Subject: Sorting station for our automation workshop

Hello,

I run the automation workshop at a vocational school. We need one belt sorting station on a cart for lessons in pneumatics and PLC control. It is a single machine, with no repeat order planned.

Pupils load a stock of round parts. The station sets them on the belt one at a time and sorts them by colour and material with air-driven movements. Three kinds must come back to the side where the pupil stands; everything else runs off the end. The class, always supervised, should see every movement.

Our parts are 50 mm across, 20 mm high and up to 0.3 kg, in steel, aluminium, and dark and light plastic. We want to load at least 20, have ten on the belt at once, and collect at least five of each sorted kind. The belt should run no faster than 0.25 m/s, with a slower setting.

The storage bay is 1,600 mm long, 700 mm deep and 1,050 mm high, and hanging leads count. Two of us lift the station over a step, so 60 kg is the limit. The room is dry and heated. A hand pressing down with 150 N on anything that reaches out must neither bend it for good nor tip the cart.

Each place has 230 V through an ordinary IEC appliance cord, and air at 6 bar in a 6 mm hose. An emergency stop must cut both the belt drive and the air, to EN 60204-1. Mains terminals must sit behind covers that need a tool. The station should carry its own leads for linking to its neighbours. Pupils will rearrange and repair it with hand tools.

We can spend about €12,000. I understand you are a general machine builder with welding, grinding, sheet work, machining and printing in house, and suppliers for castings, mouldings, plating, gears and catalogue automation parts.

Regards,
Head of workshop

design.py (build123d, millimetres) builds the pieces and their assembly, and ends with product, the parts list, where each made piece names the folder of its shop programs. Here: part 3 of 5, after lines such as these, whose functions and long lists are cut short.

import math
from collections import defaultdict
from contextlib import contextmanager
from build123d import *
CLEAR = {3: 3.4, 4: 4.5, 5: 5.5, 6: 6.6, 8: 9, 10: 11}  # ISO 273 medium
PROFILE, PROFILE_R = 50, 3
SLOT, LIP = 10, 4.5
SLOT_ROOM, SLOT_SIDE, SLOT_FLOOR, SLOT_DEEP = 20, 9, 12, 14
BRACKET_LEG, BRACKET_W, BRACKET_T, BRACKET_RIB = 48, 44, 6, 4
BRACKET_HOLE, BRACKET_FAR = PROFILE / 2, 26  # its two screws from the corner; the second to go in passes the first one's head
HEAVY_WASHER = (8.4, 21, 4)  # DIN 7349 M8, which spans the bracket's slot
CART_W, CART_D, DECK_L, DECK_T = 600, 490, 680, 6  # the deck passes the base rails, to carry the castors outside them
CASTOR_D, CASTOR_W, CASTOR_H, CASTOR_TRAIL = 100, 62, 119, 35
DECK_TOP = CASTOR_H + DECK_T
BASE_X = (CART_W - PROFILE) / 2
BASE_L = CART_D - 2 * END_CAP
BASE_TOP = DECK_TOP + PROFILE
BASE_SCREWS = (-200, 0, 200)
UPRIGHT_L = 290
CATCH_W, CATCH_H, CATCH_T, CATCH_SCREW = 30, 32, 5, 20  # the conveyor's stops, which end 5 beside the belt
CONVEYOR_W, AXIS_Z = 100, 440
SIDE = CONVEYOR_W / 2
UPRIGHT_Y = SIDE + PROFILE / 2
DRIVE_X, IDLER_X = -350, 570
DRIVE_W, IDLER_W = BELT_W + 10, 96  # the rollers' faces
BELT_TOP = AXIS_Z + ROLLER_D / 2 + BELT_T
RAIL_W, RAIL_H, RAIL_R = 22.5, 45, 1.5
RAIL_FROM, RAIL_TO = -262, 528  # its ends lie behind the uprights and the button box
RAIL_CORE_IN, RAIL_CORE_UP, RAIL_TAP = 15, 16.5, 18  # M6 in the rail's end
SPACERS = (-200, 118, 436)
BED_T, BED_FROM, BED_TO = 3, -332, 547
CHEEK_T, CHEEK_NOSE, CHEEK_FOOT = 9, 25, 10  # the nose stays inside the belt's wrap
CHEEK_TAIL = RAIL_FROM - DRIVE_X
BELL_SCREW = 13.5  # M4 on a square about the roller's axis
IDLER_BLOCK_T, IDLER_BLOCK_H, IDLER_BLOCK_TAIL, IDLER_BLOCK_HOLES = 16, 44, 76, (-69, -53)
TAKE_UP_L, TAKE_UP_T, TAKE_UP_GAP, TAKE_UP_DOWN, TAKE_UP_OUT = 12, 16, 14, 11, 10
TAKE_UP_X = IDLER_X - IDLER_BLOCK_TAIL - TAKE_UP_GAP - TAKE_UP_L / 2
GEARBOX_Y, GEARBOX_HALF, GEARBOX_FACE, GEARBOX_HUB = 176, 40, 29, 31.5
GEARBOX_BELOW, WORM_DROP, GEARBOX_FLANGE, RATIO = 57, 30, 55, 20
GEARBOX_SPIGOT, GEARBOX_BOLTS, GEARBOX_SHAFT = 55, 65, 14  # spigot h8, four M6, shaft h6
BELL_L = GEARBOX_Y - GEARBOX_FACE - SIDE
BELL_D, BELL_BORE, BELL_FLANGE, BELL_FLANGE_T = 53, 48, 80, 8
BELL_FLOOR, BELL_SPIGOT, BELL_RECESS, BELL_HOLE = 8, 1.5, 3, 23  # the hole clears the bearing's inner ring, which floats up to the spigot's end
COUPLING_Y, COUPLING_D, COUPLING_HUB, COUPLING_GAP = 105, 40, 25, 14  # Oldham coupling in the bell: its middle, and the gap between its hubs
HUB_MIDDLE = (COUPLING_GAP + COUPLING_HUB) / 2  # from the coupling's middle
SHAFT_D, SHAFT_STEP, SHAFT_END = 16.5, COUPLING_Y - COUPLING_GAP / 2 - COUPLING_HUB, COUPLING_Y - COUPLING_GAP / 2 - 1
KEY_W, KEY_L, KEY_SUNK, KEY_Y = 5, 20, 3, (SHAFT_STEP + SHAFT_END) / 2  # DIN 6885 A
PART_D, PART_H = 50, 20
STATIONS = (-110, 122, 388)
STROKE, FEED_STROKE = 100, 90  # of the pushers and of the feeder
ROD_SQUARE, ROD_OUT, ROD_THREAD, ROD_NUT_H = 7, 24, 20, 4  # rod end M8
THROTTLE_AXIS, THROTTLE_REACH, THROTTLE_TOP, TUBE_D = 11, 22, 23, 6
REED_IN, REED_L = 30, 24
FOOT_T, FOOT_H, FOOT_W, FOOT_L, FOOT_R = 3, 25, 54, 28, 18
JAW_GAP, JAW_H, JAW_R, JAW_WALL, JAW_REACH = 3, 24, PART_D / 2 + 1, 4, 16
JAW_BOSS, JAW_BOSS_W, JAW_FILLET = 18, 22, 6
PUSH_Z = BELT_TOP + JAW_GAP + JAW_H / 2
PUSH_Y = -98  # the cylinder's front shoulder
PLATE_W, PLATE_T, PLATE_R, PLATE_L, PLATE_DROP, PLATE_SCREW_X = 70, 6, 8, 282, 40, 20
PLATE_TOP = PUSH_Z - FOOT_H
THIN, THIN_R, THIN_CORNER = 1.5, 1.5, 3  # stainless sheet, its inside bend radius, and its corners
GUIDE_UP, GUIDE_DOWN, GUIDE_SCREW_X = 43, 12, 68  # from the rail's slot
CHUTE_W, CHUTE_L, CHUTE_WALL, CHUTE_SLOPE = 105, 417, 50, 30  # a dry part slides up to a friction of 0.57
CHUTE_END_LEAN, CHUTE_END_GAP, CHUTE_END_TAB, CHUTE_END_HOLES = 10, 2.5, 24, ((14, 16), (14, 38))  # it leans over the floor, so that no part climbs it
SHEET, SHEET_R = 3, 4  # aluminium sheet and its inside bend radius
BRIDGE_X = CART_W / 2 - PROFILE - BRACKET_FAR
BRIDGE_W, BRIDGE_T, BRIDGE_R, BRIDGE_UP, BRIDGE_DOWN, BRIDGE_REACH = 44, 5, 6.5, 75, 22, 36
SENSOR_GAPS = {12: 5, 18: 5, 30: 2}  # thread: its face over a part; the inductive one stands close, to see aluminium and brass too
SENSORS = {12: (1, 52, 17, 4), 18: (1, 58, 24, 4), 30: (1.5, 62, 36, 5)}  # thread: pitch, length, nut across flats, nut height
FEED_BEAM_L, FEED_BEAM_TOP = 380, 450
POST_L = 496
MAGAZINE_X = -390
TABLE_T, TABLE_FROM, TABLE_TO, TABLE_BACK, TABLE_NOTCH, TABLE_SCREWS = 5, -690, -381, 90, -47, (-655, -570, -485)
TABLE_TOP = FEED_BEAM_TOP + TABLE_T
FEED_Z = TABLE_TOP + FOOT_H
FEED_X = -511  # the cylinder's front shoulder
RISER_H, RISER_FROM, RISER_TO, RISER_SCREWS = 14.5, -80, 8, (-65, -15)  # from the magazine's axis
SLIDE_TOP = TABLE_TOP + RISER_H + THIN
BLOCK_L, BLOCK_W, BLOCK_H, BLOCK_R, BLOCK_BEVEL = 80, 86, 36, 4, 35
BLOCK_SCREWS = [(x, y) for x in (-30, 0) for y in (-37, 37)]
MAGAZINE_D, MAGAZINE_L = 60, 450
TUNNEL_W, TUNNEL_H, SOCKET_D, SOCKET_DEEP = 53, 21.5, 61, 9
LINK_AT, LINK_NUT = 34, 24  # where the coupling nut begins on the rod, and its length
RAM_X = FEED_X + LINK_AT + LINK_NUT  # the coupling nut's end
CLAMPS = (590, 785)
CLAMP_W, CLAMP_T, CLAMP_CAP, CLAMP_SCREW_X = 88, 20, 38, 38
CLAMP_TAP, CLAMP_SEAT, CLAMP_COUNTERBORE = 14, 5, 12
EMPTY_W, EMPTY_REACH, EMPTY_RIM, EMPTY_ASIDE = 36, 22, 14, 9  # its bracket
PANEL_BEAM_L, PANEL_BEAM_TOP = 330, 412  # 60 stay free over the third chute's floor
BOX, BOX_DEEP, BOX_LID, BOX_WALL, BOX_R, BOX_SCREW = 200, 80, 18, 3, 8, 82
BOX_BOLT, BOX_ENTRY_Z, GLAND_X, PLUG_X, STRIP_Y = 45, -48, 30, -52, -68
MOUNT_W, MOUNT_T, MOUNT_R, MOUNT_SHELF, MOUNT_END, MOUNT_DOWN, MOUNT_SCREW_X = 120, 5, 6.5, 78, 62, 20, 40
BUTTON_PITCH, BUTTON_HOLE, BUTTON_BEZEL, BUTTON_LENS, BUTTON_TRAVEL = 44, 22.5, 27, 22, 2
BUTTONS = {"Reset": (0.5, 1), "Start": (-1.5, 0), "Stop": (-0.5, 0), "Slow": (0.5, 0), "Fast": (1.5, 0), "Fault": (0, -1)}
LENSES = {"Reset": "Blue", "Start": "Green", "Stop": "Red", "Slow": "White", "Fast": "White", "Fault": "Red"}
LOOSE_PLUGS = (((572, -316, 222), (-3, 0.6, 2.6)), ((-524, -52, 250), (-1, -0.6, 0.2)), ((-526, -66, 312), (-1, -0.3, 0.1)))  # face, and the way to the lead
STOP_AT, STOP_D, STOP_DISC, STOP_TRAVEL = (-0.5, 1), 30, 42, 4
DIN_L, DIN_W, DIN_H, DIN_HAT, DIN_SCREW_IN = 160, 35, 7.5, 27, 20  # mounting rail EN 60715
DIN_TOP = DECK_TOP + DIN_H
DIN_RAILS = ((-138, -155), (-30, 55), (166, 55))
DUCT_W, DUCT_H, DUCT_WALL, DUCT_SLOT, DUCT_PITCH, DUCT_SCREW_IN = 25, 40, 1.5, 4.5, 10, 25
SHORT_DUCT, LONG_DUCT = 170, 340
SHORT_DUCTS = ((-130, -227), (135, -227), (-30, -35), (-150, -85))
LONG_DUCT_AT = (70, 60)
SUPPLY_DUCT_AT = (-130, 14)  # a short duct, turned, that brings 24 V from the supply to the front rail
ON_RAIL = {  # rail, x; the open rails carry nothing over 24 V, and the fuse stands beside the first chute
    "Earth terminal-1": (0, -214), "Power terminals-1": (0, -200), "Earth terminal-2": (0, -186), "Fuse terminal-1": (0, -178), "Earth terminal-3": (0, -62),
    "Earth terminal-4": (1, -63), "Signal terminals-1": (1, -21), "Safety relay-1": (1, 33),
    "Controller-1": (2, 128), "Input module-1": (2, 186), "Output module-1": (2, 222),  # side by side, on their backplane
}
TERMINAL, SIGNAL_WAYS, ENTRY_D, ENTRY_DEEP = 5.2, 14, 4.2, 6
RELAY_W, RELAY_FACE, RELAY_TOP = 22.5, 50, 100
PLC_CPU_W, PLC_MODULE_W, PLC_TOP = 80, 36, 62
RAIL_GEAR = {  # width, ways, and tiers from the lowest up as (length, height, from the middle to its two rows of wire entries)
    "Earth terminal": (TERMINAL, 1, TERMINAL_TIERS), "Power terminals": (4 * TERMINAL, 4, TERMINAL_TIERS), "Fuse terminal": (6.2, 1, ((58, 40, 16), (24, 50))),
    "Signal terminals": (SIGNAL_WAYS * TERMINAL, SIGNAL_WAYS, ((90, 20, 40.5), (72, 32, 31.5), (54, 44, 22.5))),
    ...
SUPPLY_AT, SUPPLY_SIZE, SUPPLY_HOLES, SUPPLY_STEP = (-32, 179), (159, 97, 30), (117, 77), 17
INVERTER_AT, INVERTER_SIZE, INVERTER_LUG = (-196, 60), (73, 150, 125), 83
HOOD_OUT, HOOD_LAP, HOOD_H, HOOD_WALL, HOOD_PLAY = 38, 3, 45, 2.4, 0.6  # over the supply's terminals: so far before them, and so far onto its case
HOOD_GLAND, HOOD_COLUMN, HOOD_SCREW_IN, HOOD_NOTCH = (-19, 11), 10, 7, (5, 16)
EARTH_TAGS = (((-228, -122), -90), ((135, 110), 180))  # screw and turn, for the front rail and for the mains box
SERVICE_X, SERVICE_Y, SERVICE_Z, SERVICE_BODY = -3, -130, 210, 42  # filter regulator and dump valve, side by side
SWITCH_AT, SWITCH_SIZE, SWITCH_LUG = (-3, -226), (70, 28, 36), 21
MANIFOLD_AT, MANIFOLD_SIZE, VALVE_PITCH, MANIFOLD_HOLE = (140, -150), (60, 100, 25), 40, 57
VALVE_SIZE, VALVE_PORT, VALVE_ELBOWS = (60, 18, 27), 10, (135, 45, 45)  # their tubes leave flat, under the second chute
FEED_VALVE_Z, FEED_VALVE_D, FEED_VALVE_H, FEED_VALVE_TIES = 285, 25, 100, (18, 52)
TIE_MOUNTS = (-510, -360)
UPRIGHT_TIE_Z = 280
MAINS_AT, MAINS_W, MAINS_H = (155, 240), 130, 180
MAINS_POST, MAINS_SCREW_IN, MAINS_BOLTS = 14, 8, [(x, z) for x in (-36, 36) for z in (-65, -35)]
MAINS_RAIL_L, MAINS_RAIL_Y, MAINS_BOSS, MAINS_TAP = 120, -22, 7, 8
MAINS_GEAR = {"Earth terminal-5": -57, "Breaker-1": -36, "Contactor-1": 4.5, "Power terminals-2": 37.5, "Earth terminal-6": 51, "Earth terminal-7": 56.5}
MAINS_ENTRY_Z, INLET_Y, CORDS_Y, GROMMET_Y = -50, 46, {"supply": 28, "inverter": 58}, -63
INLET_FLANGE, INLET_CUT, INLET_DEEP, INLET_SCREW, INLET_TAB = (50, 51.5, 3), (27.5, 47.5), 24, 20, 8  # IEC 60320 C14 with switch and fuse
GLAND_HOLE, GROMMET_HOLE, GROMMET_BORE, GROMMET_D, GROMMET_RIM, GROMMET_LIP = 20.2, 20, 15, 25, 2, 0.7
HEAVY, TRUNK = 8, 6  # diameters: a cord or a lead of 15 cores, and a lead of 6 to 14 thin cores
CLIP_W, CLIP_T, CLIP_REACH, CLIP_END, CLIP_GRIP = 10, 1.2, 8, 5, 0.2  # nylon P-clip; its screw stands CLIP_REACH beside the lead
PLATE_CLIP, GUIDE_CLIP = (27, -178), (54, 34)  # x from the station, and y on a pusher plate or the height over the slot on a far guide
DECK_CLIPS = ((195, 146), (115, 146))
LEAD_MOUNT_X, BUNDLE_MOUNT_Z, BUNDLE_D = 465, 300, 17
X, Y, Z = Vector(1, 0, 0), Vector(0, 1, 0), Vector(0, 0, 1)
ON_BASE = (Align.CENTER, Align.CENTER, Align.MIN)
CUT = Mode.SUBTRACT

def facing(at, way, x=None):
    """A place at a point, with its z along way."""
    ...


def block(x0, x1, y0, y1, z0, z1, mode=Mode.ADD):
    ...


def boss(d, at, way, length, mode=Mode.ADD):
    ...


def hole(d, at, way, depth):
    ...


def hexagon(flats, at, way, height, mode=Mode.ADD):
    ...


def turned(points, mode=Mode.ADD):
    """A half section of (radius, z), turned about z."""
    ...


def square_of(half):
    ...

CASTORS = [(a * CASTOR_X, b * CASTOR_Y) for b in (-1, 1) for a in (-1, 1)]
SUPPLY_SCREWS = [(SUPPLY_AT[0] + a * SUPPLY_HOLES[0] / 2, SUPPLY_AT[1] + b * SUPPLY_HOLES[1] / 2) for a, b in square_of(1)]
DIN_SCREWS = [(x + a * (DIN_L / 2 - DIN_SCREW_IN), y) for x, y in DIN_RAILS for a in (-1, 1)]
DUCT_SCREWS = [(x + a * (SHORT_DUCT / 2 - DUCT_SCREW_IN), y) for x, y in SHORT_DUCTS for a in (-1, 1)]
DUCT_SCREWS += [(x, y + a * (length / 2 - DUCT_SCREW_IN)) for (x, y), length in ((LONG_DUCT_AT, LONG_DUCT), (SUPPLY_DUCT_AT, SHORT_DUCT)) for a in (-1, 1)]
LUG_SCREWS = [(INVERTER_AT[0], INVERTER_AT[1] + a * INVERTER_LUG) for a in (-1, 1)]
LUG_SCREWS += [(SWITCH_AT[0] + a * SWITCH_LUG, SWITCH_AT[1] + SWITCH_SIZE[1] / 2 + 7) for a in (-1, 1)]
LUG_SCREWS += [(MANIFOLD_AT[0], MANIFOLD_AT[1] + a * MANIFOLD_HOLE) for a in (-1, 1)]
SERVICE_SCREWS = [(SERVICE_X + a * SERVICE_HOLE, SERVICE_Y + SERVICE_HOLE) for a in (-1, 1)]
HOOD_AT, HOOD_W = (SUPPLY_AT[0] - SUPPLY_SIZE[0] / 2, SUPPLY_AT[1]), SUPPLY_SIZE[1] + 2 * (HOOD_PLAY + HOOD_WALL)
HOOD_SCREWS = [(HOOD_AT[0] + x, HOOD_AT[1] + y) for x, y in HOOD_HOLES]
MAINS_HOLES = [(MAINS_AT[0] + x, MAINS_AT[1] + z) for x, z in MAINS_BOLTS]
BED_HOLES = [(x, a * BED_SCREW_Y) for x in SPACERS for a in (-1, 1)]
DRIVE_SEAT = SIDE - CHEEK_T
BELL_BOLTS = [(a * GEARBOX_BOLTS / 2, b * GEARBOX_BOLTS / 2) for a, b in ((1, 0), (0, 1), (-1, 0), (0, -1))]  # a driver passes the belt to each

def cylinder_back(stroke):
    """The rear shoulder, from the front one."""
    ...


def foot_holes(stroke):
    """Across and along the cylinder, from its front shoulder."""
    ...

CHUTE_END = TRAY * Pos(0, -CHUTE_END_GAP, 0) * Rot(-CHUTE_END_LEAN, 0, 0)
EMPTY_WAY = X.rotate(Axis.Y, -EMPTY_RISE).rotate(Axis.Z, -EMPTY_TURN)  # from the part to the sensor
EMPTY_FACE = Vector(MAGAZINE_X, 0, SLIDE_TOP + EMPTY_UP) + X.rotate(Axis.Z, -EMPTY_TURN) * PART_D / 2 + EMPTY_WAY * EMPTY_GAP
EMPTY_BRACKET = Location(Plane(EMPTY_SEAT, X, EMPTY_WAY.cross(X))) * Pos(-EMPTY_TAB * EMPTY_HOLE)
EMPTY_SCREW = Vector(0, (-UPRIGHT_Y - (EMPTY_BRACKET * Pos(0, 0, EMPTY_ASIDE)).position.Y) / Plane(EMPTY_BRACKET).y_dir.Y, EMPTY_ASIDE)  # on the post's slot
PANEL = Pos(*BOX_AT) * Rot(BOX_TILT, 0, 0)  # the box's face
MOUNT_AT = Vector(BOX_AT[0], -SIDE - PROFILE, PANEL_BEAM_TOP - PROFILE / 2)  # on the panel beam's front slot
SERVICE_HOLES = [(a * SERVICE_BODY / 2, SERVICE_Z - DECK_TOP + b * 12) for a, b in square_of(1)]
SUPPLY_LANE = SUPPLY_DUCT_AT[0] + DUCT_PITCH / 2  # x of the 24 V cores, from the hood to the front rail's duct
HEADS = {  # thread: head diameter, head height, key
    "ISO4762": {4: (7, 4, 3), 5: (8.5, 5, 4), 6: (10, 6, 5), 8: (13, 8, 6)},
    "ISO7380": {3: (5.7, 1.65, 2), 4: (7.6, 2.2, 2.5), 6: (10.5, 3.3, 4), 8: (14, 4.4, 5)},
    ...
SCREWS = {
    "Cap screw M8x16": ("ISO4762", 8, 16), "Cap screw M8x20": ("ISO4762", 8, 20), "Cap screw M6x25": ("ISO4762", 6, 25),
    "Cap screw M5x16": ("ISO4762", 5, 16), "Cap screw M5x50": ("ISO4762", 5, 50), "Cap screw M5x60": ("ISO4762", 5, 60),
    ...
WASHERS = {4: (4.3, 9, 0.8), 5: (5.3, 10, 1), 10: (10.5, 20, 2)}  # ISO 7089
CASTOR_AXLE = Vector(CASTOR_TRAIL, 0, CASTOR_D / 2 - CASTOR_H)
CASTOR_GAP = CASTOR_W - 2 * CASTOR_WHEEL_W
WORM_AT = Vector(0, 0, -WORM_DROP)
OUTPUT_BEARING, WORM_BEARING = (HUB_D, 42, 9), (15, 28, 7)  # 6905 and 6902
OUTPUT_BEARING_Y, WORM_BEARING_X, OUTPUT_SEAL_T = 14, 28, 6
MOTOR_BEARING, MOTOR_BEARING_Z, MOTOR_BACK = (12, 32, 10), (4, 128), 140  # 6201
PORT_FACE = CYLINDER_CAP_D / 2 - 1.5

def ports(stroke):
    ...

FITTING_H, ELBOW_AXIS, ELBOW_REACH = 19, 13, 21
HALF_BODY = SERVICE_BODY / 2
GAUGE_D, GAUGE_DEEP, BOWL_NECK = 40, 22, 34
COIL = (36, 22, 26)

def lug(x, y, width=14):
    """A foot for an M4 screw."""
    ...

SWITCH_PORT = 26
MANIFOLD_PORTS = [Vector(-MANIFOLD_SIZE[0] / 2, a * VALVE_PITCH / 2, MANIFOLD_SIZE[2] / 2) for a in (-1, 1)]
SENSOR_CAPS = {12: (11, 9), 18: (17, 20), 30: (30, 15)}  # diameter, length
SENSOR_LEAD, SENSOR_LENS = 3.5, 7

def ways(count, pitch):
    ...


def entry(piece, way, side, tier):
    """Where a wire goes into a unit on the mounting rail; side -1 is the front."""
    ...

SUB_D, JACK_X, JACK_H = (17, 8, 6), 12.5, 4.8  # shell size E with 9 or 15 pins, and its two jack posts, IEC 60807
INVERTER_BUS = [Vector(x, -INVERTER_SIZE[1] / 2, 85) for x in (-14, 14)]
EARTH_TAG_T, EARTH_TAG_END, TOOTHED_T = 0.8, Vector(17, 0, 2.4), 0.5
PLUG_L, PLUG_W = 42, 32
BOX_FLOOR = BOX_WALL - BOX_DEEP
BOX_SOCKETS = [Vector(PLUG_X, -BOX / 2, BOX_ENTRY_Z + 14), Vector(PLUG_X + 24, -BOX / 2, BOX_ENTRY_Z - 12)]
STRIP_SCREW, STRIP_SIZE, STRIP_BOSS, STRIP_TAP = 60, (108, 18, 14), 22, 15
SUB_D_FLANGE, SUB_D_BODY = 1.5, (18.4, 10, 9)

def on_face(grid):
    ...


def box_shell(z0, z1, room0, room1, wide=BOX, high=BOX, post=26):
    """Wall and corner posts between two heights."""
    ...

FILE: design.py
def make_box_base():
    with BuildPart() as base:
        box_shell(-BOX_DEEP, -BOX_LID, BOX_FLOOR, -BOX_LID)
        chamfer(base.faces().sort_by(Axis.Z)[-1].outer_wire().edges(), 0.8)
        for x, y in square_of(BOX_SCREW):
            hole(4, (x, y, -BOX_LID), -Z, 12)
        for x, y in square_of(BOX_BOLT):
            hole(CLEAR[5], (x, y, -BOX_DEEP), Z, BOX_WALL)
        for a in (-1, 1):
            boss(10, (a * STRIP_SCREW, STRIP_Y, BOX_FLOOR), Z, STRIP_BOSS)
            hole(4, (a * STRIP_SCREW, STRIP_Y, BOX_FLOOR + STRIP_BOSS), -Z, STRIP_TAP)
        hole(GLAND_HOLE, (GLAND_X, -BOX / 2, BOX_ENTRY_Z), Y, BOX_WALL)
        for at in BOX_SOCKETS:
            with Locations(facing(at, Y, X)):
                Box(SUB_D_BODY[0] + 0.6, SUB_D_BODY[1] + 0.6, BOX_WALL, align=ON_BASE, mode=CUT)
            for a in (-1, 1):
                hole(CLEAR[3], at + X * a * JACK_X, Y, BOX_WALL)
    return base.part


LID_SINK = 10


def make_box_lid():
    with BuildPart() as lid:
        box_shell(-BOX_LID, 0, -BOX_LID, -BOX_WALL)
        fillet(lid.edges().group_by(Axis.Z)[-1], 2.5)
        for x, y in square_of(BOX_SCREW):
            hole(CLEAR[4], (x, y, 0), -Z, BOX_LID)
            hole(9, (x, y, 0), -Z, LID_SINK)
        for grid in (*BUTTONS.values(), STOP_AT):
            hole(BUTTON_HOLE, on_face(grid), -Z, BOX_WALL)
    return lid.part


MAINS_SCREWS = [(a * (MAINS_W / 2 - MAINS_SCREW_IN), b * (MAINS_H / 2 - MAINS_SCREW_IN)) for a, b in square_of(1)]
MAINS_RAIL_SCREWS = [Vector(a * (MAINS_RAIL_L / 2 - DIN_SCREW_IN), MAINS_RAIL_Y, BOX_FLOOR + MAINS_BOSS) for a in (-1, 1)]
INLET_SEAT = facing((-MAINS_W / 2, INLET_Y, MAINS_ENTRY_Z), -X, Z)


def mains_outlet(y):
    """A place on the wall toward supply and inverter."""
    return facing((MAINS_W / 2, y, MAINS_ENTRY_Z), X, Y)


def make_mains_box_base():
    with BuildPart() as base:
        box_shell(-BOX_DEEP, -BOX_LID, BOX_FLOOR, -BOX_LID, MAINS_W, MAINS_H, MAINS_POST)
        chamfer(base.faces().sort_by(Axis.Z)[-1].outer_wire().edges(), 0.8)
        for x, y in MAINS_SCREWS:
            hole(4, (x, y, -BOX_LID), -Z, 12)
        for x, z in MAINS_BOLTS:
            hole(CLEAR[4], (x, -MAINS_H / 2, z), Y, BOX_WALL)
        for at in MAINS_RAIL_SCREWS:
            boss(10, at, -Z, MAINS_BOSS)
            hole(4, at, -Z, MAINS_TAP)
        for d, y in (*[(GLAND_HOLE, y) for y in CORDS_Y.values()], (GROMMET_HOLE, GROMMET_Y)):
            hole(d, mains_outlet(y).position, -X, BOX_WALL)
        with BuildSketch(INLET_SEAT):
            Rectangle(*INLET_CUT)
            with GridLocations(2 * INLET_SCREW, 0, 2, 1):
                Circle(CLEAR[3] / 2)
        extrude(amount=-BOX_WALL, mode=CUT)
    return base.part


def make_mains_box_lid():
    """The breaker's nose fills its window, so that it is switched and tested with the box shut."""
    width, _, tiers = RAIL_GEAR["Breaker"]
    with BuildPart() as lid:
        box_shell(-BOX_LID, 0, -BOX_LID, -BOX_WALL, MAINS_W, MAINS_H, MAINS_POST)
        fillet(lid.edges().group_by(Axis.Z)[-1], 2.5)
        for x, y in MAINS_SCREWS:
            hole(CLEAR[4], (x, y, 0), -Z, BOX_LID)
            hole(9, (x, y, 0), -Z, LID_SINK)
        with Locations((MAINS_GEAR["Breaker-1"], MAINS_RAIL_Y, -BOX_WALL)):
            Box(width + 1, tiers[-1][0] + 1, BOX_WALL, align=ON_BASE, mode=CUT)
    return lid.part


def make_grommet():
    """Pushed in from outside, until its tapered lip springs out behind the wall."""
    bore, groove, rim = GROMMET_BORE / 2, GROMMET_HOLE / 2, GROMMET_D / 2
    with BuildPart() as grommet:
        turned([(bore, GROMMET_RIM, 0.4), (rim, GROMMET_RIM, 0.8), (rim, 0), (groove, 0), (groove, -BOX_WALL), (groove + GROMMET_LIP, -BOX_WALL),
                (groove - 1, -2 * BOX_WALL), (bore, -2 * BOX_WALL, 0.4)])
    return grommet.part


def make_socket():
    with BuildPart() as socket:
        Box(31, 13, SUB_D_FLANGE, align=ON_BASE)
        Box(*SUB_D_BODY, align=(Align.CENTER, Align.CENTER, Align.MAX))
        with Locations((0, 0, SUB_D_FLANGE - SUB_D[2] / 2)):
            Box(*SUB_D, mode=CUT)
        for a in (-1, 1):
            hole(3.2, (a * JACK_X, 0, 0), Z, SUB_D_FLANGE)
    return socket.part


JACK_STUD = 8


def make_jack_post():
    with BuildPart() as post:
        hexagon(4.8, (0, 0, 0), Z, JACK_H)
        boss(3, (0, 0, 0), -Z, JACK_STUD)
        hole(2.5, (0, 0, JACK_H), -Z, JACK_H - 1)
    return post.part


STRIP_WAYS = ways(14, 7.5)


def make_terminal_strip():
    with BuildPart() as strip:
        Box(*STRIP_SIZE, align=ON_BASE)
        for a in (-1, 1):
            lug(a * STRIP_SCREW, 0)
            for x in STRIP_WAYS:
                hole(3.2, (x, a * STRIP_SIZE[1] / 2, 7), -a * Y, 6)
                hole(3.6, (x, a * 4.5, STRIP_SIZE[2]), -Z, 3)
    return strip.part


BUTTON_BACK, BUTTON_THREAD, BEZEL_H, BUTTON_TERMINALS = 42, 14, 4, (-3.5, 3.5)


def contact_block():
    """The barrel behind the panel, with its contacts."""
    boss(22, (0, 0, 0), -Z, BUTTON_THREAD)
    block(-7.5, 7.5, -7.5, 7.5, -BUTTON_BACK, -BUTTON_THREAD)
    for x in BUTTON_TERMINALS:
        hole(3.2, (x, 0, -BUTTON_BACK), Z, 5)


def make_button_body():
    with BuildPart() as body:
        with BuildSketch():
            RectangleRounded(BUTTON_BEZEL, BUTTON_BEZEL, 2)
        extrude(amount=BEZEL_H)
        block(-BUTTON_LENS / 2 - 0.1, BUTTON_LENS / 2 + 0.1, -BUTTON_LENS / 2 - 0.1, BUTTON_LENS / 2 + 0.1, 1, BEZEL_H, CUT)
        contact_block()
    return body.part


def make_button_lens():
    with BuildPart() as lens:
        block(-BUTTON_LENS / 2, BUTTON_LENS / 2, -BUTTON_LENS / 2, BUTTON_LENS / 2, 1 + BUTTON_TRAVEL, BEZEL_H + BUTTON_TRAVEL)
        chamfer(lens.edges().group_by(Axis.Z)[-1], 0.8)
    return lens.part


def make_stop_body():
    with BuildPart() as body:
        turned([(0, 0), (STOP_DISC / 2, 0), (STOP_DISC / 2, 1.5), (14, 2), (14, 11, 1), (8.1, 11), (8.1, 2), (0, 2)])
        contact_block()
    return body.part

def make_stop_head():
    with BuildPart() as head:
        turned([(0, 2 + STOP_TRAVEL), (8, 2 + STOP_TRAVEL), (8, 12 + STOP_TRAVEL), (STOP_D / 2, 12 + STOP_TRAVEL, 1), (STOP_D / 2, 29, 9), (0, 30)])
    return head.part


GLAND_H, GLAND_THREAD = 27, 10


def make_gland():
    with BuildPart() as gland:
        turned([(0, -GLAND_THREAD), (10, -GLAND_THREAD), (10, 0), (11.5, 0), (11.5, GLAND_H, 6), (0, GLAND_H)])
        hexagon(25, (0, 0, 0), Z, 6)
        hexagon(25, (0, 0, 8), Z, 9)
        hole(HEAVY + 0.2, (0, 0, -GLAND_THREAD), Z, GLAND_H + GLAND_THREAD)
    return gland.part


# ======== Putting it together: each copy's place, its body, and its step of the order

PLACES, BODIES, JOINS, STEPS = defaultdict(list), defaultdict(list, frame=[]), [], [[]]


def copy(piece, place, body=None):
    PLACES[piece].append(place)
    name = f"{piece}-{len(PLACES[piece])}"
    if body:
        BODIES[body].append(name)
    return name


def place_of(name):
    piece, number = name.rsplit("-", 1)
    return PLACES[piece][int(number) - 1]


def spot(place, *point):
    return (place * Pos(*point)).position


def out_of(place):
    return Plane(place).z_dir


def plain(vector):
    return [round(v, 4) for v in vector]


def put(names, way=None, travel=40, **how):
    STEPS[-1].append({"put": names, **({"from": plain(way), "travel": travel} if way else {}), **how})
    return names


def fit(piece, place, way=None, travel=40, body=None, join=None, **how):
    name = copy(piece, place, body)
    put([name], way, travel, **how)
    if join:
        JOINS.append([name, *join])
    return name


@contextmanager
def bench(name, way, travel):
    """What is fitted inside is built aside first, and comes in as one."""
    STEPS.append([])
    yield
    steps = STEPS.pop()
    STEPS[-1].append({"group": name, "steps": steps})
    put([f"@{name}"], way, travel)


def screws(name, seats, way):
    put([copy(name, facing(at, way)) for at in seats], way, SCREWS[name][2] + 2)


def nuts(name, seats, way, travel=12, body=None):
    put([copy(name, facing(at, way), body) for at in seats], way, travel)


def slot_nuts(thread, seats, way, slot):
    """Each drops into the slot and is turned a quarter."""
    for at in seats:
        fit(f"Hammer nut M{thread}", facing(Vector(at) - way * LIP, way, slot), way, 14, turn={"at": plain(at), "axis": plain(way), "angle": 90})


def corner_bracket(corner, a, b, slots=None, over=None, aside=None):
    """Its legs run along a and b from the corner. With slots it joins crossing bars; over fits a sheet that it clamps under the first leg."""
    corner, shim = Vector(corner), BRIDGE_T if over else 0
    first, second = corner + a * BRACKET_FAR, corner + b * BRACKET_HOLE
    slot_nuts(8, [first], b, slots[0] if slots else a)
    slot_nuts(8, [second], a, slots[1] if slots else b)
    if over:
        over()
    how = {"path": [plain((a + b) * 4), plain(aside * 60)]} if aside else {"way": (a + b).normalized(), "travel": 20}
    fit("Cross bracket" if slots else "Corner bracket", facing(corner + b * shim, b, a), **how)
    legs = ((second, a, "Cap screw M8x20"), (first + b * shim, b, "Button screw M8x25" if over else "Cap screw M8x20"))  # a key passes the low head
    for at, way, _ in legs:
        nuts("Heavy washer M8", [at + way * BRACKET_T], way, 45)
    for at, way, screw in legs:
        screws(screw, [at + way * (BRACKET_T + HEAVY_WASHER[2])], way)


def deck_screws(points, over):
    screws("Button screw M4x8", [(x, y, DECK_TOP + over) for x, y in points], Z)


def on_deck(at, turn=0):
    return Pos(*at, DECK_TOP) * Rot(0, 0, turn)


def ring_pair(kind, place, body):
    return [copy(f"{kind} inner ring", place, body), copy(f"{kind} outer ring", place)]


GLANDS = {}


def fit_gland(name, at, wall):
    GLANDS[name] = fit("Gland", at, out_of(at), 15)
    fit("Gland nut", at * facing(-Z * wall, -Z), -out_of(at), 10)


def build_cart():
    fit("Deck", Pos(0, 0, CASTOR_H))
    for a in (-1, 1):
        with bench(f"base rail {a:+}", Z, 40):
            fit("Base rail", facing((a * BASE_X, -BASE_L / 2, DECK_TOP + PROFILE / 2), Y, X))
            slot_nuts(8, [(a * BASE_X, y, DECK_TOP) for y in BASE_SCREWS], -Z, Y)
        screws("Cap screw M8x16", [(a * BASE_X, y, CASTOR_H) for y in BASE_SCREWS], -Z)
    for n, (x, y) in enumerate(CASTORS, 1):
        seat, axle = Pos(x, y, CASTOR_H), facing(Vector(x, y, CASTOR_H) + CASTOR_AXLE, Y)
        parts = [copy("Castor stem", seat), copy("Castor hood", seat, f"castor {n}"), copy("Castor wheels", axle, f"wheels {n}")]
        parts += [copy("Castor tyre", axle * Pos(0, 0, z), f"wheels {n}") for z in (-CASTOR_W / 2, CASTOR_GAP / 2)]
        parts += [copy("Castor pedal", seat, f"castor {n}")] if x > 0 else []
        put(parts, -Z, 30)
    nuts("Washer M10", [(x, y, DECK_TOP) for x, y in CASTORS], Z, 20)
    nuts("Lock nut M10", [(x, y, DECK_TOP + WASHERS[10][2]) for x, y in CASTORS], Z, 20)


def build_electrics():
    rails = [fit("Mounting rail", on_deck(at), Z) for at in DIN_RAILS]
    deck_screws(DIN_SCREWS, 1)
    ducts = [fit("Short duct", on_deck(at), Z, 50) for at in SHORT_DUCTS]
    ducts += [fit(piece, on_deck(at, 90), Z, 50) for piece, at in (("Long duct", LONG_DUCT_AT), ("Short duct", SUPPLY_DUCT_AT))]
    deck_screws(DUCT_SCREWS, DUCT_WALL)
    for at, turn in EARTH_TAGS:
        fit("Toothed washer", on_deck(at), Z)
        fit("Earth tag", on_deck(at, turn) * Pos(0, 0, TOOTHED_T), Z)
        deck_screws([at], TOOTHED_T + EARTH_TAG_T)
    put([copy("Lead clip", on_deck(at, -90)) for at in DECK_CLIPS], Z)
    deck_screws(DECK_CLIPS, 2 * CLIP_T)
    fit("Power supply", on_deck(SUPPLY_AT, 180), Z, 50)
    screws("Button screw M3x8", [(x, y, CASTOR_H) for x, y in SUPPLY_SCREWS], -Z)  # its maker lets them enter by 2 at most
    with bench("terminal hood", Z, 50):
        hood = fit("Terminal hood", on_deck(HOOD_AT))
        fit_gland("hood", place_of(hood) * Pos(*HOOD_GLAND, HOOD_H) * Rot(0, 0, -90), HOOD_WALL)
    screws("Cap screw M4x50", [(x, y, DECK_TOP + HOOD_H) for x, y in HOOD_SCREWS], Z)
    fit("Inverter", on_deck(INVERTER_AT), Z, 60)
    fit("Pressure switch", on_deck(SWITCH_AT), Z, 50)
    valves = [on_deck(MANIFOLD_AT) * Pos(0, y, MANIFOLD_SIZE[2]) for y in ways(3, -VALVE_PITCH)]
    parts = [copy("Manifold", on_deck(MANIFOLD_AT)), *[copy("Valve", at) for at in valves]]
    put(parts + [copy("Valve coil", at * Pos((VALVE_SIZE[0] + COIL[0]) / 2, 0, 0)) for at in valves], Z, 60)
    deck_screws(LUG_SCREWS, 3)
    for name, (rail, x) in ON_RAIL.items():
        at = Pos(x, DIN_RAILS[rail][1], DIN_TOP)
        parts = [copy(name.rsplit("-", 1)[0], at)] + ([copy("Safety relay front", at * Pos(0, 0, RELAY_TOP))] if "relay" in name else [])
        put(parts, Z, 80)
        JOINS.append([name, rails[rail], "snap"])
    for duct in ducts:
        fit(duct[:-2] + " lid", place_of(duct) * Pos(0, 0, DUCT_H), Z, 20, join=(duct, "snap"))
    for host, width in (("Controller-1", PLC_CPU_W), ("Input module-1", PLC_MODULE_W), ("Output module-1", PLC_MODULE_W)):
        for x in ways(width // PLC_MODULE_W, PLC_MODULE_W):
            fit("Plug", place_of(host) * Pos(x, 0, PLC_TOP), Z, 10, join=(host, "press"))
    for at in INVERTER_BUS:
        fit("Plug", on_deck(INVERTER_AT) * facing(at, -Y, Z), -Y, 10, join=("Inverter-1", "press"))


MAINS_BOX = facing((*MAINS_AT, DECK_TOP + MAINS_H / 2), Y, -X)


def build_mains_box():
    """Every 230 V terminal outside supply, inverter and motor lies in here; with the lid off, a straight driver reaches each from behind the cart."""
    with bench("mains box", Z, 40):
        base = fit("Mains box base", MAINS_BOX)
        inlet = place_of(fit("Mains inlet", MAINS_BOX * INLET_SEAT, X, INLET_DEEP + INLET_TAB + 5))
        screws("Inlet screw", [spot(inlet, a * INLET_SCREW, 0, INLET_FLANGE[2]) for a in (-1, 1)], X)
        put([copy("Nut M3", inlet * facing((a * INLET_SCREW, 0, -BOX_WALL), -Z)) for a in (-1, 1)], path=[[-45, 0, 0], [0, BOX_DEEP, 0]])
        for name, y in CORDS_Y.items():
            fit_gland(name, MAINS_BOX * mains_outlet(y), BOX_WALL)
        fit("Grommet", MAINS_BOX * mains_outlet(GROMMET_Y), -X, 10, join=(base, "snap"))
    screws("Cap screw M4x16", [(x, y, CASTOR_H) for x, y in MAINS_HOLES], -Z)
    nuts("Washer M4", [(x, y, DECK_TOP + BOX_WALL) for x, y in MAINS_HOLES], Z)
    nuts("Lock nut M4", [(x, y, DECK_TOP + BOX_WALL + WASHERS[4][2]) for x, y in MAINS_HOLES], Z)
    rail = fit("Mains rail", MAINS_BOX * Pos(0, MAINS_RAIL_Y, BOX_FLOOR + MAINS_BOSS), Y, BOX_DEEP)
    screws("Button screw M4x8", [spot(MAINS_BOX, at + Z) for at in MAINS_RAIL_SCREWS], Y)
    for name, x in MAINS_GEAR.items():
        fit(name.rsplit("-", 1)[0], place_of(rail) * Pos(x, 0, DIN_H), Y, BOX_DEEP, join=(rail, "snap"))
    fit("Mains box lid", MAINS_BOX, Y)
    screws("Cap screw M4x16", [spot(MAINS_BOX, x, y, -LID_SINK) for x, y in MAINS_SCREWS], Y)


SERVICE = Pos(SERVICE_X, SERVICE_Y, SERVICE_Z)


def build_air():
    with bench("air service unit", Z, 110):
        regulator, dump = SERVICE * Pos(-HALF_BODY, -HALF_BODY, 0), SERVICE * Pos(HALF_BODY, -HALF_BODY, 0)
        gauge = regulator * facing(-Y * HALF_BODY, -Y, X)
        put([copy("Service body", SERVICE), copy("Regulator knob", regulator * Pos(0, 0, HALF_BODY)), copy("Filter bowl", regulator * Pos(0, 0, -HALF_BODY)),
             copy("Gauge case", gauge), copy("Gauge dial", gauge * Pos(0, 0, GAUGE_DEEP - 4)), copy("Dump valve coil", dump * Pos(0, 6, HALF_BODY)),
             copy("Dump valve knob", dump * facing(-Y * HALF_BODY, -Y, X))])
        JOINS.append(["Gauge dial-1", "Gauge case-1", "press"])
        for a in (-1, 1):
            fit("Push-in elbow", SERVICE * facing((a * SERVICE_BODY, -HALF_BODY, 0), a * X, Y if a < 0 else -Z), a * X, 12)
        fit("Service bracket", on_deck((SERVICE_X, SERVICE_Y)), Y)
        screws("Button screw M4x8", [(SERVICE_X + x, SERVICE_Y + SHEET, DECK_TOP + z) for x, z in SERVICE_HOLES], Y)
    deck_screws(SERVICE_SCREWS, SHEET)
    for a in (-1, 1):
        fit("Push-in elbow", on_deck(SWITCH_AT) * facing((a * SWITCH_PORT, 0, SWITCH_SIZE[2]), Z, a * X), Z, 12)
    for port in MANIFOLD_PORTS:
        fit("Push-in fitting", on_deck(MANIFOLD_AT) * facing(port, -X), -X, 8)
    for at, turn in zip(PLACES["Valve"], VALVE_ELBOWS):
        for a in (-1, 1):
            fit("Push-in elbow", at * Pos(a * VALVE_PORT, 0, VALVE_SIZE[2]) * Rot(0, 0, turn), Z, 12)


def stand_uprights(side):
    for a in (-1, 1):
        under = Vector(a * BASE_X, side * SIDE, AXIS_Z - RAIL_H / 2)
        seat = under - Z * CATCH_SCREW
        with bench(f"upright {a:+} {side:+}", side * Y, 60):
            fit("Upright", Pos(a * BASE_X, side * UPRIGHT_Y, BASE_TOP))
            slot_nuts(6, [seat], -side * Y, Z)
            fit("Conveyor stop", facing(under, -side * Y, side * X), -side * Y)
            screws("Button screw M6x16", [seat - side * Y * CATCH_T], -side * Y)
        corner_bracket((a * BASE_X, side * (SIDE + PROFILE), BASE_TOP), side * Y, Z)


def on_slot(x, side):
    """A point of a conveyor rail's slot; side -1 is the operator's."""
    return Vector(x, side * SIDE, AXIS_Z)


def conveyor_side(side):
    fit("Conveyor rail", facing(on_slot(RAIL_FROM, side), X, -side * Z))
    cheek = fit("Drive cheek", facing(on_slot(DRIVE_X, side), -side * Y, X), -X)
    screws("Cheek screw, thread lock", [spot(place_of(cheek), CHEEK_TAIL - CHEEK_FOOT, up, RAIL_CORE_IN) for up in (-RAIL_CORE_UP, RAIL_CORE_UP)], -X)


def press_bearings(kind, roller, seat, travels, body):
    for side, travel in zip((-1, 1), travels):
        inner, _ = put(ring_pair(kind, facing(place_of(roller).position + side * seat * Y, side * Y), body), side * Y, travel)
        JOINS.append([inner, roller, "press"])


def build_conveyor():
    with bench("conveyor", Y, 120):
        conveyor_side(-1)
        put([copy("Rail spacer", Pos(x, 0, AXIS_Z - RAIL_H / 2)) for x in SPACERS], Y)
        screws("Cap screw M5x16", [on_slot(x, -1) + Y * SLOT_DEEP for x in SPACERS], -Y)
        with bench("drive roller", Y, 30):
            core = fit("Drive roller", facing((DRIVE_X, 0, AXIS_Z), Y, Z), body="drive roller")
            fit("Drive roller shell", place_of(core), -Y, DRIVE_W + 10, "drive roller", (core, "press"))
            press_bearings("Bearing", core, DRIVE_SEAT, (20, SHAFT_END), "drive roller")
        with bench("far side", Y, SHAFT_END):
            conveyor_side(1)
        screws("Cap screw M5x16", [on_slot(x, 1) - Y * SLOT_DEEP for x in SPACERS], Y)
        fit("Slider bed", Pos(0, 0, AXIS_Z + RAIL_H / 2), Z)
        screws("Bed screw", [(x, y, AXIS_Z + RAIL_H / 2 + BED_T) for x, y in BED_HOLES], Z)
        with bench("idler", X, 60):
            idler = fit("Idler roller", facing((IDLER_X, 0, AXIS_Z), Y, Z), body="idler")
            press_bearings("Idler bearing", idler, SIDE, (20, 20), "idler")
        for side in (-1, 1):
            out, seats, take_up = side * Y, [on_slot(IDLER_X + x, side) for x in IDLER_BLOCK_HOLES], on_slot(TAKE_UP_X, side)
            slot_nuts(6, [*seats, take_up], out, X)
            fit("Idler block", facing(on_slot(IDLER_X, side), out, X), out, 30)
            screws("Hex screw M6x25", [at + out * IDLER_BLOCK_T for at in seats], out)  # behind the button box a ring spanner reaches them from above
            with bench(f"take-up {side:+}", out, 20):  # the bolt's head jacks the idler block forward, and takes an open spanner
                fit("Take-up block", facing(take_up, out, side * X))
                screws("Take-up screw", [take_up + out * TAKE_UP_OUT + (TAKE_UP_L / 2 + TAKE_UP_GAP - HEADS["ISO4017"][6][1], 0, -TAKE_UP_DOWN)], X)
            screws("Cap screw M6x25", [take_up + out * TAKE_UP_T], out)
        # The belt is led round both rollers and closed by its lace, so it is changed in place; it is drawn stretched by 0.3% and without the lace
        fit("Belt", Pos((DRIVE_X + IDLER_X) / 2, 0, AXIS_Z), in_place="wound")


SENSOR_KINDS = {12: "Optical", 30: "Inductive", 18: "Colour"}


def sensor_in(bracket, place, kind, thread, face, seat, sheet):
    """A barrel sensor between two nuts; the sheet begins seat behind the sensing face."""
    _, length, _, nut = SENSORS[thread]
    parts = [copy(f"{kind} sensor", face), copy(f"{kind} sensor cap", face * Pos(0, 0, length))]
    put(parts + ([copy("Inductive sensor light ring", face * Pos(0, 0, length + SENSOR_CAPS[thread][1]))] if thread == 30 else []))
    fit(f"Sensor nut M{thread}", face * Pos(0, 0, seat + sheet), -out_of(face))
    fit(bracket, place, -out_of(face))
    fit(f"Sensor nut M{thread}", face * Pos(0, 0, seat - nut), -out_of(face))


def sensor_bridge(thread, x):
    face = BELT_TOP + PART_H + SENSOR_GAPS[thread]
    with bench(f"bridge M{thread}", Z, 60):
        sensor_in(f"{SENSOR_KINDS[thread]} bridge", Pos(on_slot(x, -1)), SENSOR_KINDS[thread], thread, Pos(x, 0, face), AXIS_Z + BRIDGE_UP - BRIDGE_T - face, BRIDGE_T)


def hang_conveyor():
    stand_uprights(-1)
    build_conveyor()
    inner = BASE_X - PROFILE / 2
    corner_bracket(on_slot(-inner, -1), X, -Y, (X, Z), lambda: sensor_bridge(12, -BRIDGE_X))
    corner_bracket(on_slot(inner, -1), -X, -Y, (X, Z), lambda: sensor_bridge(18, BRIDGE_X))
    stand_uprights(1)
    for a in (-1, 1):
        corner_bracket(on_slot(a * inner, 1), -a * X, Y, (X, Z))
    slot_nuts(8, [on_slot(0, -1)], -Y, X)
    sensor_bridge(30, 0)
    screws("Cap screw M8x16", [on_slot(0, -1) - Y * BRIDGE_T], -Y)
    for x in STATIONS:
        seats = [on_slot(x + a * PLATE_SCREW_X, -1) for a in (-1, 1)]
        slot_nuts(6, seats, -Y, X)
        fit("Chute hanger", Pos(on_slot(x, -1)), -Y)
        fit("Pusher plate", Pos(on_slot(x, -1) - Y * THIN), -Y)
        screws("Button screw M6x16", [at - Y * (THIN + PLATE_T) for at in seats], -Y)
        seats = [on_slot(x + a * GUIDE_SCREW_X, 1) for a in (-1, 1)]
        slot_nuts(6, seats, Y, X)
        fit("Far guide", Pos(on_slot(x, 1)), Y)
        fit("Chute", Pos(on_slot(x, 1)), Y.rotate(Axis.X, CHUTE_SLOPE), CHUTE_L)
        screws("Button screw M6x16", [at + Y * 2 * THIN for at in seats], Y)
        end = Pos(on_slot(x, 1)) * CHUTE_END
        fit("Chute end", end, -Plane(end).y_dir, 30)
        for a in (-1, 1):
            screws("Button screw M4x10", [spot(end, a * (CHUTE_W / 2 - THIN), y, z) for y, z in CHUTE_END_HOLES], -a * X)
            nuts("Lock nut M4", [spot(end, a * (CHUTE_W / 2 + THIN), y, z) for y, z in CHUTE_END_HOLES], a * X)


GEARBOX = Pos(DRIVE_X, GEARBOX_Y, AXIS_Z)
MOTOR = GEARBOX * facing(WORM_AT + X * GEARBOX_FLANGE, X, -Z)


def build_drive():
    """The coupling takes what offset the cheeks have, so that roller and gearbox each run in their own two bearings."""
    coupling = facing((DRIVE_X, COUPLING_Y, AXIS_Z), Y, Z)
    hub_screws = [facing(spot(coupling, -GEARBOX_SHAFT / 2 - SCREWS["Set screw"][2], 0, a * HUB_MIDDLE), -Z) for a in (-1, 1)]
    fit("Key", facing((DRIVE_X, KEY_Y, AXIS_Z + GEARBOX_SHAFT / 2 - KEY_SUNK), Z, Y), Z, 10, "drive roller")
    bell = place_of(fit("Drive bell", facing(on_slot(DRIVE_X, 1), Y, X), Y, SHAFT_END))
    screws("Bell screw, thread lock", [spot(bell, x, y, BELL_FLOOR) for x, y in square_of(BELL_SCREW)], Y)
    hubs = [copy(name, coupling * facing(a * Z * COUPLING_GAP / 2, a * Z, X), "drive roller") for a, name in ((-1, "Coupling roller hub"), (1, "Coupling gearbox hub"))]
    put([*hubs, copy("Coupling disc", coupling, "drive roller")], Y, BELL_L)
    fit("Set screw", hub_screws[0], -Z, 25, "drive roller")
    worm = GEARBOX * facing(WORM_AT, X, -Z)
    parts = [copy("Gearbox housing", GEARBOX), copy("Worm wheel", GEARBOX, "drive roller"), copy("Worm", worm, "rotor"), copy("Motor rotor", MOTOR, "rotor")]
    parts += [copy(piece, MOTOR) for piece in ("Motor housing", "Motor stator", "Motor cowl", "Motor terminal box")]
    for a, z in zip((-1, 1), MOTOR_BEARING_Z):
        parts += ring_pair("Output bearing", GEARBOX * facing(a * Y * OUTPUT_BEARING_Y, a * Y), "drive roller")
        parts += [copy("Output shaft seal", GEARBOX * facing(a * Y * (OUTPUT_BEARING_Y + OUTPUT_BEARING[2]), a * Y))]
        parts += ring_pair("Worm bearing", worm * facing(a * Z * WORM_BEARING_X, a * Z), "rotor")
        parts += ring_pair("Motor bearing", MOTOR * Pos(0, 0, z), "rotor")
    put(parts + [copy("Worm shaft seal", worm * Pos(0, 0, GEARBOX_HALF))], Y, 2 * GEARBOX_HUB + 10)
    for x, y in BELL_BOLTS:  # each is laid in beside the bell's neck; a long straight driver then reaches it from the operator's side
        fit("Gearbox screw, thread lock", facing(spot(bell, x, y, BELL_L - BELL_FLANGE_T), -Y), path=[[0, -20, 0], [0, 0, -100 if y > 0 else 100]])
    fit("Set screw", hub_screws[1], -Z, 25, "drive roller")


CYLINDERS = {f"pusher {n}": facing((x, PUSH_Y, PUSH_Z), Y, Z) for n, x in enumerate(STATIONS, 1)} | {"feeder": facing((FEED_X, 0, FEED_Z), X, Z)}
STROKES, AIR_DRIVES = dict.fromkeys(CYLINDERS, STROKE) | {"feeder": FEED_STROKE}, {}


@contextmanager
def cylinder(kind, body, plate_t):
    """A cylinder on its feet, with throttles and reed switches, bolted to a plate; what is fitted inside goes on its rod."""
    at, stroke = CYLINDERS[body], STROKES[body]
    back = cylinder_back(stroke)
    with bench(body, Z, 60):
        barrel, _ = AIR_DRIVES[body] = put([copy(f"{kind} barrel", at), copy(f"{kind} rod", at, body)])
        for foot in (at * Rot(0, 0, -90), at * Pos(0, 0, back) * Rot(0, 0, -90) * Rot(0, 180, 0)):
            fit("Cylinder foot", foot, out_of(foot), 50)
            fit("Nose nut", foot * Pos(0, 0, FOOT_T), out_of(foot), 50)
        for z, reed, inward in zip(ports(stroke), (-REED_IN, back + REED_IN), (-Z, Z)):
            port = at * facing((0, PORT_FACE, z), Y, inward)
            put([copy(f"Throttle {part}", port) for part in ("stud", "banjo", "knob")], out_of(port), 12)
            fit("Reed switch", at * Pos(0, 0, reed), -out_of(port), 25, join=(barrel, "snap"))
        yield at
    seats = [spot(at, -FOOT_H, across, along) for across, along in foot_holes(stroke)]
    screws("Cap screw M5x16", [seat + Z * FOOT_T for seat in seats], Z)
    nuts("Lock nut M5", [seat - Z * plate_t for seat in seats], -Z)


def build_pushers():
    for n, x in enumerate(STATIONS, 1):
        body, jaw = f"pusher {n}", Pos(x, PUSH_Y + ROD_OUT + ROD_NUT_H, PUSH_Z)
        with cylinder("Cylinder", body, PLATE_T) as at:
            fit("Rod nut", at * Pos(0, 0, ROD_OUT), Y, 25, body)
            fit("Jaw", jaw, Y, 25, body)
            fit("Set screw", jaw * Pos(0, JAW_BOSS / 2, JAW_H / 2), Z, 12, body)


TUBE_FOOT = SLIDE_TOP + BLOCK_H - SOCKET_DEEP
FEED_VALVE = Pos(-BASE_X, -SIDE - PROFILE, FEED_VALVE_Z)


def build_feeder():
    """The beam's bracket is tightened with the riser's arms lying on the drive cheeks."""
    beam = fit("Feeder beam", facing((-CART_W / 2, -UPRIGHT_Y, FEED_BEAM_TOP - PROFILE / 2), -X, Y), -X)
    corner_bracket((-CART_W / 2, -UPRIGHT_Y, FEED_BEAM_TOP - PROFILE), -X, -Z)
    slot_nuts(6, [(x, -UPRIGHT_Y, FEED_BEAM_TOP) for x in TABLE_SCREWS], Z, X)
    fit("Feed table", Pos(0, 0, FEED_BEAM_TOP), Z)
    screws("Button screw M6x16", [(x, -UPRIGHT_Y, TABLE_TOP) for x in TABLE_SCREWS], Z)
    fit("Riser", Pos(MAGAZINE_X, 0, TABLE_TOP), Z)
    screws("Cap screw M5x16", [(MAGAZINE_X + x, 0, FEED_BEAM_TOP) for x in RISER_SCREWS], -Z)
    fit("Slide plate", Pos(MAGAZINE_X, 0, TABLE_TOP + RISER_H), Z)
    with cylinder("Feed cylinder", "feeder", TABLE_T) as at:
        for piece, along in (("Rod nut", LINK_AT - ROD_NUT_H), ("Coupling nut", LINK_AT), ("Shoulder screw", LINK_AT + LINK_NUT)):
            fit(piece, at * Pos(0, 0, along), X, 25, "feeder")
    fit("Ram", Pos(RAM_X, 0, SLIDE_TOP), Z, 25, "ram")
    fit("Magazine block", Pos(MAGAZINE_X, 0, SLIDE_TOP), Z)
    screws("Cap screw M5x50", [(MAGAZINE_X + x, y, SLIDE_TOP + BLOCK_H) for x, y in BLOCK_SCREWS], Z)
    fit("Post", Pos(MAGAZINE_X, -UPRIGHT_Y, FEED_BEAM_TOP), -Y, 60)
    corner_bracket((MAGAZINE_X + PROFILE / 2, -UPRIGHT_Y, FEED_BEAM_TOP), X, Z)
    slot_nuts(6, [(MAGAZINE_X, -SIDE, z) for z in CLAMPS], Y, Z)
    saddles = put([copy("Tube saddle", Pos(MAGAZINE_X, 0, z)) for z in CLAMPS], Y)
    screws("Button screw M6x16", [(MAGAZINE_X, CLAMP_SEAT - SIDE, z) for z in CLAMPS], Y)
    liners = [fit("Clamp liner", place_of(saddle), Y, join=(saddle, "glue")) for saddle in saddles]
    tube = fit("Magazine tube", Pos(MAGAZINE_X, 0, TUBE_FOOT), Z, MAGAZINE_L)
    for z in CLAMPS:
        with bench(f"tube cap at {z}", Y, 40):
            cap = fit("Tube cap", Pos(MAGAZINE_X, 0, z) * Rot(0, 0, 180))
            liners.append(fit("Clamp liner", place_of(cap), -Y, join=(cap, "glue")))
        screws("Cap screw M5x60", [(MAGAZINE_X + a * CLAMP_SCREW_X, -SIDE, z) for a in (-1, 1)], -Y)
    JOINS.extend([liner, tube, "clamp"] for liner in liners)
    seat = spot(EMPTY_BRACKET, EMPTY_SCREW)
    slot_nuts(6, [seat], X, Z)
    with bench("magazine sensor", X, 40):
        sensor_in("Magazine sensor bracket", EMPTY_BRACKET, "Magazine", 12, facing(EMPTY_FACE, EMPTY_WAY, EMPTY_WAY.cross(X)), EMPTY_REACH, SHEET)
    screws("Button screw M6x16", [seat + X * SHEET], X)
    for x in TIE_MOUNTS:
        fit("Tie mount", Pos(x, -SIDE - PROFILE, FEED_BEAM_TOP - PROFILE / 2), -Y, 10, join=(beam, "snap"))
    valve = fit("Feed valve", FEED_VALVE, -Y)
    for z in FEED_VALVE_TIES:
        tie = fit("Valve tie", FEED_VALVE * Pos(0, 0, z), join=(valve, "tie"), in_place="tied")
        JOINS.append([tie, "Upright-1", "tie"])

def build_button_box():
    fit("Panel beam", facing((CART_W / 2, -UPRIGHT_Y, PANEL_BEAM_TOP - PROFILE / 2), X, Y), X)
    corner_bracket((CART_W / 2, -UPRIGHT_Y, PANEL_BEAM_TOP), X, Z, aside=-Y)
    seats, up, down = [MOUNT_AT + X * a * MOUNT_SCREW_X for a in (-1, 1)], out_of(PANEL), -Plane(PANEL).y_dir
    slot_nuts(6, seats, -Y, X)
    fit("Panel bracket", Pos(MOUNT_AT), -Y)
    screws("Button screw M6x16", [at - Y * MOUNT_T for at in seats], -Y)
    fit("Box base", PANEL, up)
    nuts("Washer M5", [spot(PANEL, x, y, BOX_FLOOR) for x, y in square_of(BOX_BOLT)], up, BOX_DEEP)
    screws("Cap screw M5x16", [spot(PANEL, x, y, BOX_FLOOR + WASHERS[5][2]) for x, y in square_of(BOX_BOLT)], up)
    nuts("Lock nut M5", [spot(PANEL, x, y, -BOX_DEEP - MOUNT_T) for x, y in square_of(BOX_BOLT)], -up)
    fit_gland("buttons", PANEL * facing((GLAND_X, -BOX / 2, BOX_ENTRY_Z), -Y, X), BOX_WALL)
    for at, plug in zip(BOX_SOCKETS, ("Plug", "Bridging plug")):
        socket = fit("Socket", PANEL * facing(at, -Y, X), down, 15)
        nuts("Jack post", [spot(place_of(socket), a * JACK_X, 0, SUB_D_FLANGE) for a in (-1, 1)], down)
        nuts("Nut M3", [spot(place_of(socket), a * JACK_X, 0, -BOX_WALL) for a in (-1, 1)], -down, 8)
        fit(plug, place_of(socket) * Pos(0, 0, SUB_D_FLANGE), down, 15, join=(socket, "press"))
    fit("Terminal strip", PANEL * Pos(0, STRIP_Y, BOX_FLOOR + STRIP_BOSS), up, 70)
    screws("Cap screw M4x16", [spot(PANEL, a * STRIP_SCREW, STRIP_Y, BOX_FLOOR + STRIP_BOSS + 3) for a in (-1, 1)], up)
    with bench("lid", up, 50):
        fit("Box lid", PANEL)
        for name, grid in BUTTONS.items():
            at = PANEL * Pos(on_face(grid))
            put([copy("Button body", at), copy(f"{LENSES[name]} lens", at, f"{name.lower()} button")], up, BUTTON_BACK + 5)
        at = PANEL * Pos(on_face(STOP_AT))
        put([copy("Emergency stop body", at), copy("Emergency stop head", at, "emergency stop")], up, BUTTON_BACK + 5)
        nuts("Button nut", [spot(PANEL, on_face(grid) - Z * BOX_WALL) for grid in (*BUTTONS.values(), STOP_AT)], -up, BUTTON_BACK)
    screws("Cap screw M4x16", [spot(PANEL, x, y, -LID_SINK) for x, y in square_of(BOX_SCREW)], up)


def cap_and_plug():
    for piece, length, ends in (("Base rail", BASE_L, 2), ("Upright", UPRIGHT_L, 1), ("Feeder beam", FEED_BEAM_L, 1), ("Panel beam", PANEL_BEAM_L, 1), ("Post", POST_L, 1)):
        for n, at in enumerate(PLACES[piece], 1):
            for end in (at * Pos(0, 0, length), at * Rot(180, 0, 0))[:ends]:
                fit("End cap", end, out_of(end), 15, join=(f"{piece}-{n}", "press"))
    for a, upright in ((-1, "Upright-1"), (1, "Upright-2")):
        fit("Tie mount", facing((a * (BASE_X - PROFILE / 2), -UPRIGHT_Y, UPRIGHT_TIE_Z), Y, a * Z), -a * X, 10, join=(upright, "snap"))
    for at, way in LOOSE_PLUGS:
        fit("Plug", facing(at, way), -Vector(way).normalized(), 20)


PLATE_CLIP_SEAT = Pos(STATIONS[-1] + PLATE_CLIP[0], PLATE_CLIP[1], PLATE_TOP)
GUIDE_CLIP_SEAT = facing(on_slot(STATIONS[-1] + GUIDE_CLIP[0], 1) + (0, THIN, GUIDE_CLIP[1]), Y, X)


def clip_leads():
    """The two leads that cross the belt are clamped on both sides of it; the stop lead passes under it on two mounts."""
    fit("Twin clip", PLATE_CLIP_SEAT, X, 20)
    screws("Button screw M4x8", [spot(PLATE_CLIP_SEAT, 0, 0, 2 * CLIP_T)], Z)
    fit("Twin clip", GUIDE_CLIP_SEAT, Y, 20)
    screws("Button screw M4x10", [spot(GUIDE_CLIP_SEAT, 0, 0, -THIN)], -Y)
    nuts("Lock nut M4", [spot(GUIDE_CLIP_SEAT, 0, 0, 2 * CLIP_T)], Y)
    fit("Lead mount", facing((LEAD_MOUNT_X, -UPRIGHT_Y, PANEL_BEAM_TOP - PROFILE), -Y, X), -Z, 10, join=("Panel beam-1", "snap"))
    fit("Bundle mount", facing((BASE_X, SIDE + PROFILE, BUNDLE_MOUNT_Z), X, Z), Y, 10, join=("Upright-4", "snap"))


for stage in (build_cart, build_electrics, build_mains_box, build_air, hang_conveyor, build_drive, build_button_box, build_pushers, build_feeder, clip_leads, cap_and_plug):
    stage()


# ======== Leads and tubes

# A lead of several cores is drawn to one entry, where its cores would fan out to their terminals
CORE, SIGNAL, REED_LEAD, CONTROL, MAINS = 2.3, SENSOR_LEAD, 2.6, 4, 2.8  # diameters; a mains core has 1.5 mm2
BLACK, GREY, VIOLET, AIR = "black rubber", "#c3c8d2 plastic", "#8460c0 plastic", "#3f9be0 plastic"
LIVE, NEUTRAL, EARTH, PLUS, MINUS = "brown plastic", "#5aa0e6 plastic", "green-yellow plastic", "red plastic", "#1c3a8c plastic"
CABLES = []


def lead(d, finish, *stretches, sweep=3.2):
    """Runs through corner points, each rounded to sweep diameters of radius, or as widely as its legs allow."""
    points = [Vector(p) for stretch in stretches for p in (stretch if isinstance(stretch, list) else [stretch])]
    legs = [b - a for a, b in zip(points, points[1:])]
    needs = [0] + [math.tan(math.radians(a.get_angle(b)) / 2) + 1e-6 for a, b in zip(legs, legs[1:])] + [0]
    through = [(points[0], legs[0])]
    for k in range(1, len(legs)):
        radius = min(sweep * d, legs[k - 1].length / (needs[k - 1] + needs[k]), legs[k].length / (needs[k] + needs[k + 1]))
        for leg, sign in ((legs[k - 1], -1), (legs[k], 1)):
            point = points[k] + leg.normalized() * sign * radius * needs[k]
            if (point - through[-1][0]).length > 1 and (point - points[-1]).length > 1:
                through.append((point, leg))
    through.append((points[-1], legs[-1]))
    CABLES.append({"d": d, "finish": finish, "through": [["frame", [round(v, 2) for v in at], plain(way.normalized())] for at, way in through]})


def mouth(name, at, way, out, inside=3):
    """From inside a copy's entry to a corner in front of it."""
    return [spot(place_of(name), Vector(at) - way * inside), spot(place_of(name), Vector(at) + way * out)]


def terminal(name, way, side, tier=0, rise=16):
    return mouth(name, entry(name.rsplit("-", 1)[0], way, side, tier), Z, rise, ENTRY_DEEP)


def tube_end(name, out):
    at, way = {"Push-in fitting": (Z * FITTING_H, Z), "Push-in elbow": ((ELBOW_REACH, 0, ELBOW_AXIS), X), "Throttle banjo": ((THROTTLE_REACH, 0, THROTTLE_AXIS), X)}[name.rsplit("-", 1)[0]]
    return mouth(name, at, way, out, 10)


def plug_end(number, out=28):
    return [spot(place_of(f"Plug-{number}"), 0, 0, PLUG_L + z) for z in (-8, 0, out)]


def ducted(start, duct, lane, beside=20):
    """From a terminal down beside a duct, and in through the nearest slot at a lane's height."""
    (x, y), top = SHORT_DUCTS[duct], start[-1]
    slot = min((x + s for s in ways(SHORT_DUCT // DUCT_PITCH - 1, DUCT_PITCH)), key=lambda s: abs(s - top.X))
    side, z = y + math.copysign(beside, top.Y - y), DECK_TOP + 11 + 3 * lane
    return [*start, Vector(slot, side, top.Z), Vector(slot, side, z), Vector(slot, y, z)]


def by_supply_duct(start, end):
    """Along the front rail's duct, on through the supply's duct, and in at the hood's notch."""
    y, z = start[-1].Y, start[-1].Z
    return [*start, (SUPPLY_LANE, y, z), (SUPPLY_LANE, end[0].Y, z), end[0]]


def joined(start, end):
    """Out of the end of one duct, and in at the front of the next."""
    x = SHORT_DUCTS[3][0] + SHORT_DUCT / 2 + DUCT_PITCH
    return [*start, (x, start[-1].Y, start[-1].Z), (x, end[-1].Y, end[-1].Z), *end[::-1]]


def arched(start, end, y=None):
    """From terminal to terminal at the height of the higher corner; with y, round the back of the units between them."""
    z = max(start[1].Z, end[1].Z)
    behind = [(start[1].X, y, z), (end[1].X, y, z)] if y else []
    return [start[0], (start[1].X, start[1].Y, z), *behind, (end[1].X, end[1].Y, z), end[0]]


FRONT, BACK = -1, 1
ZERO_TIER, PLUS_TIER, SIGNAL_TIER = range(3)
SIGNALS = ("optical", "inductive", "magazine", "pusher 1 out", "pusher 1 in", "feeder out", "feeder in", "pressure", "colour",
           "pusher 2 out", "pusher 2 in", "pusher 3 out", "pusher 3 in", "stop released")  # one way of the signal terminals each
RELAY_WAYS = {(FRONT, 0): ("14", "M1", "Y1", "Y2"), (FRONT, 1): ("Y32", "24", "M2", "34"), (BACK, 1): ("S11", "S12", "S21", "S22"), (BACK, 0): ("A1", "A2", "S33", "S34")}


def signal_way(way, side, tier, rise=16):
    return terminal("Signal terminals-1", way, side, tier, rise)
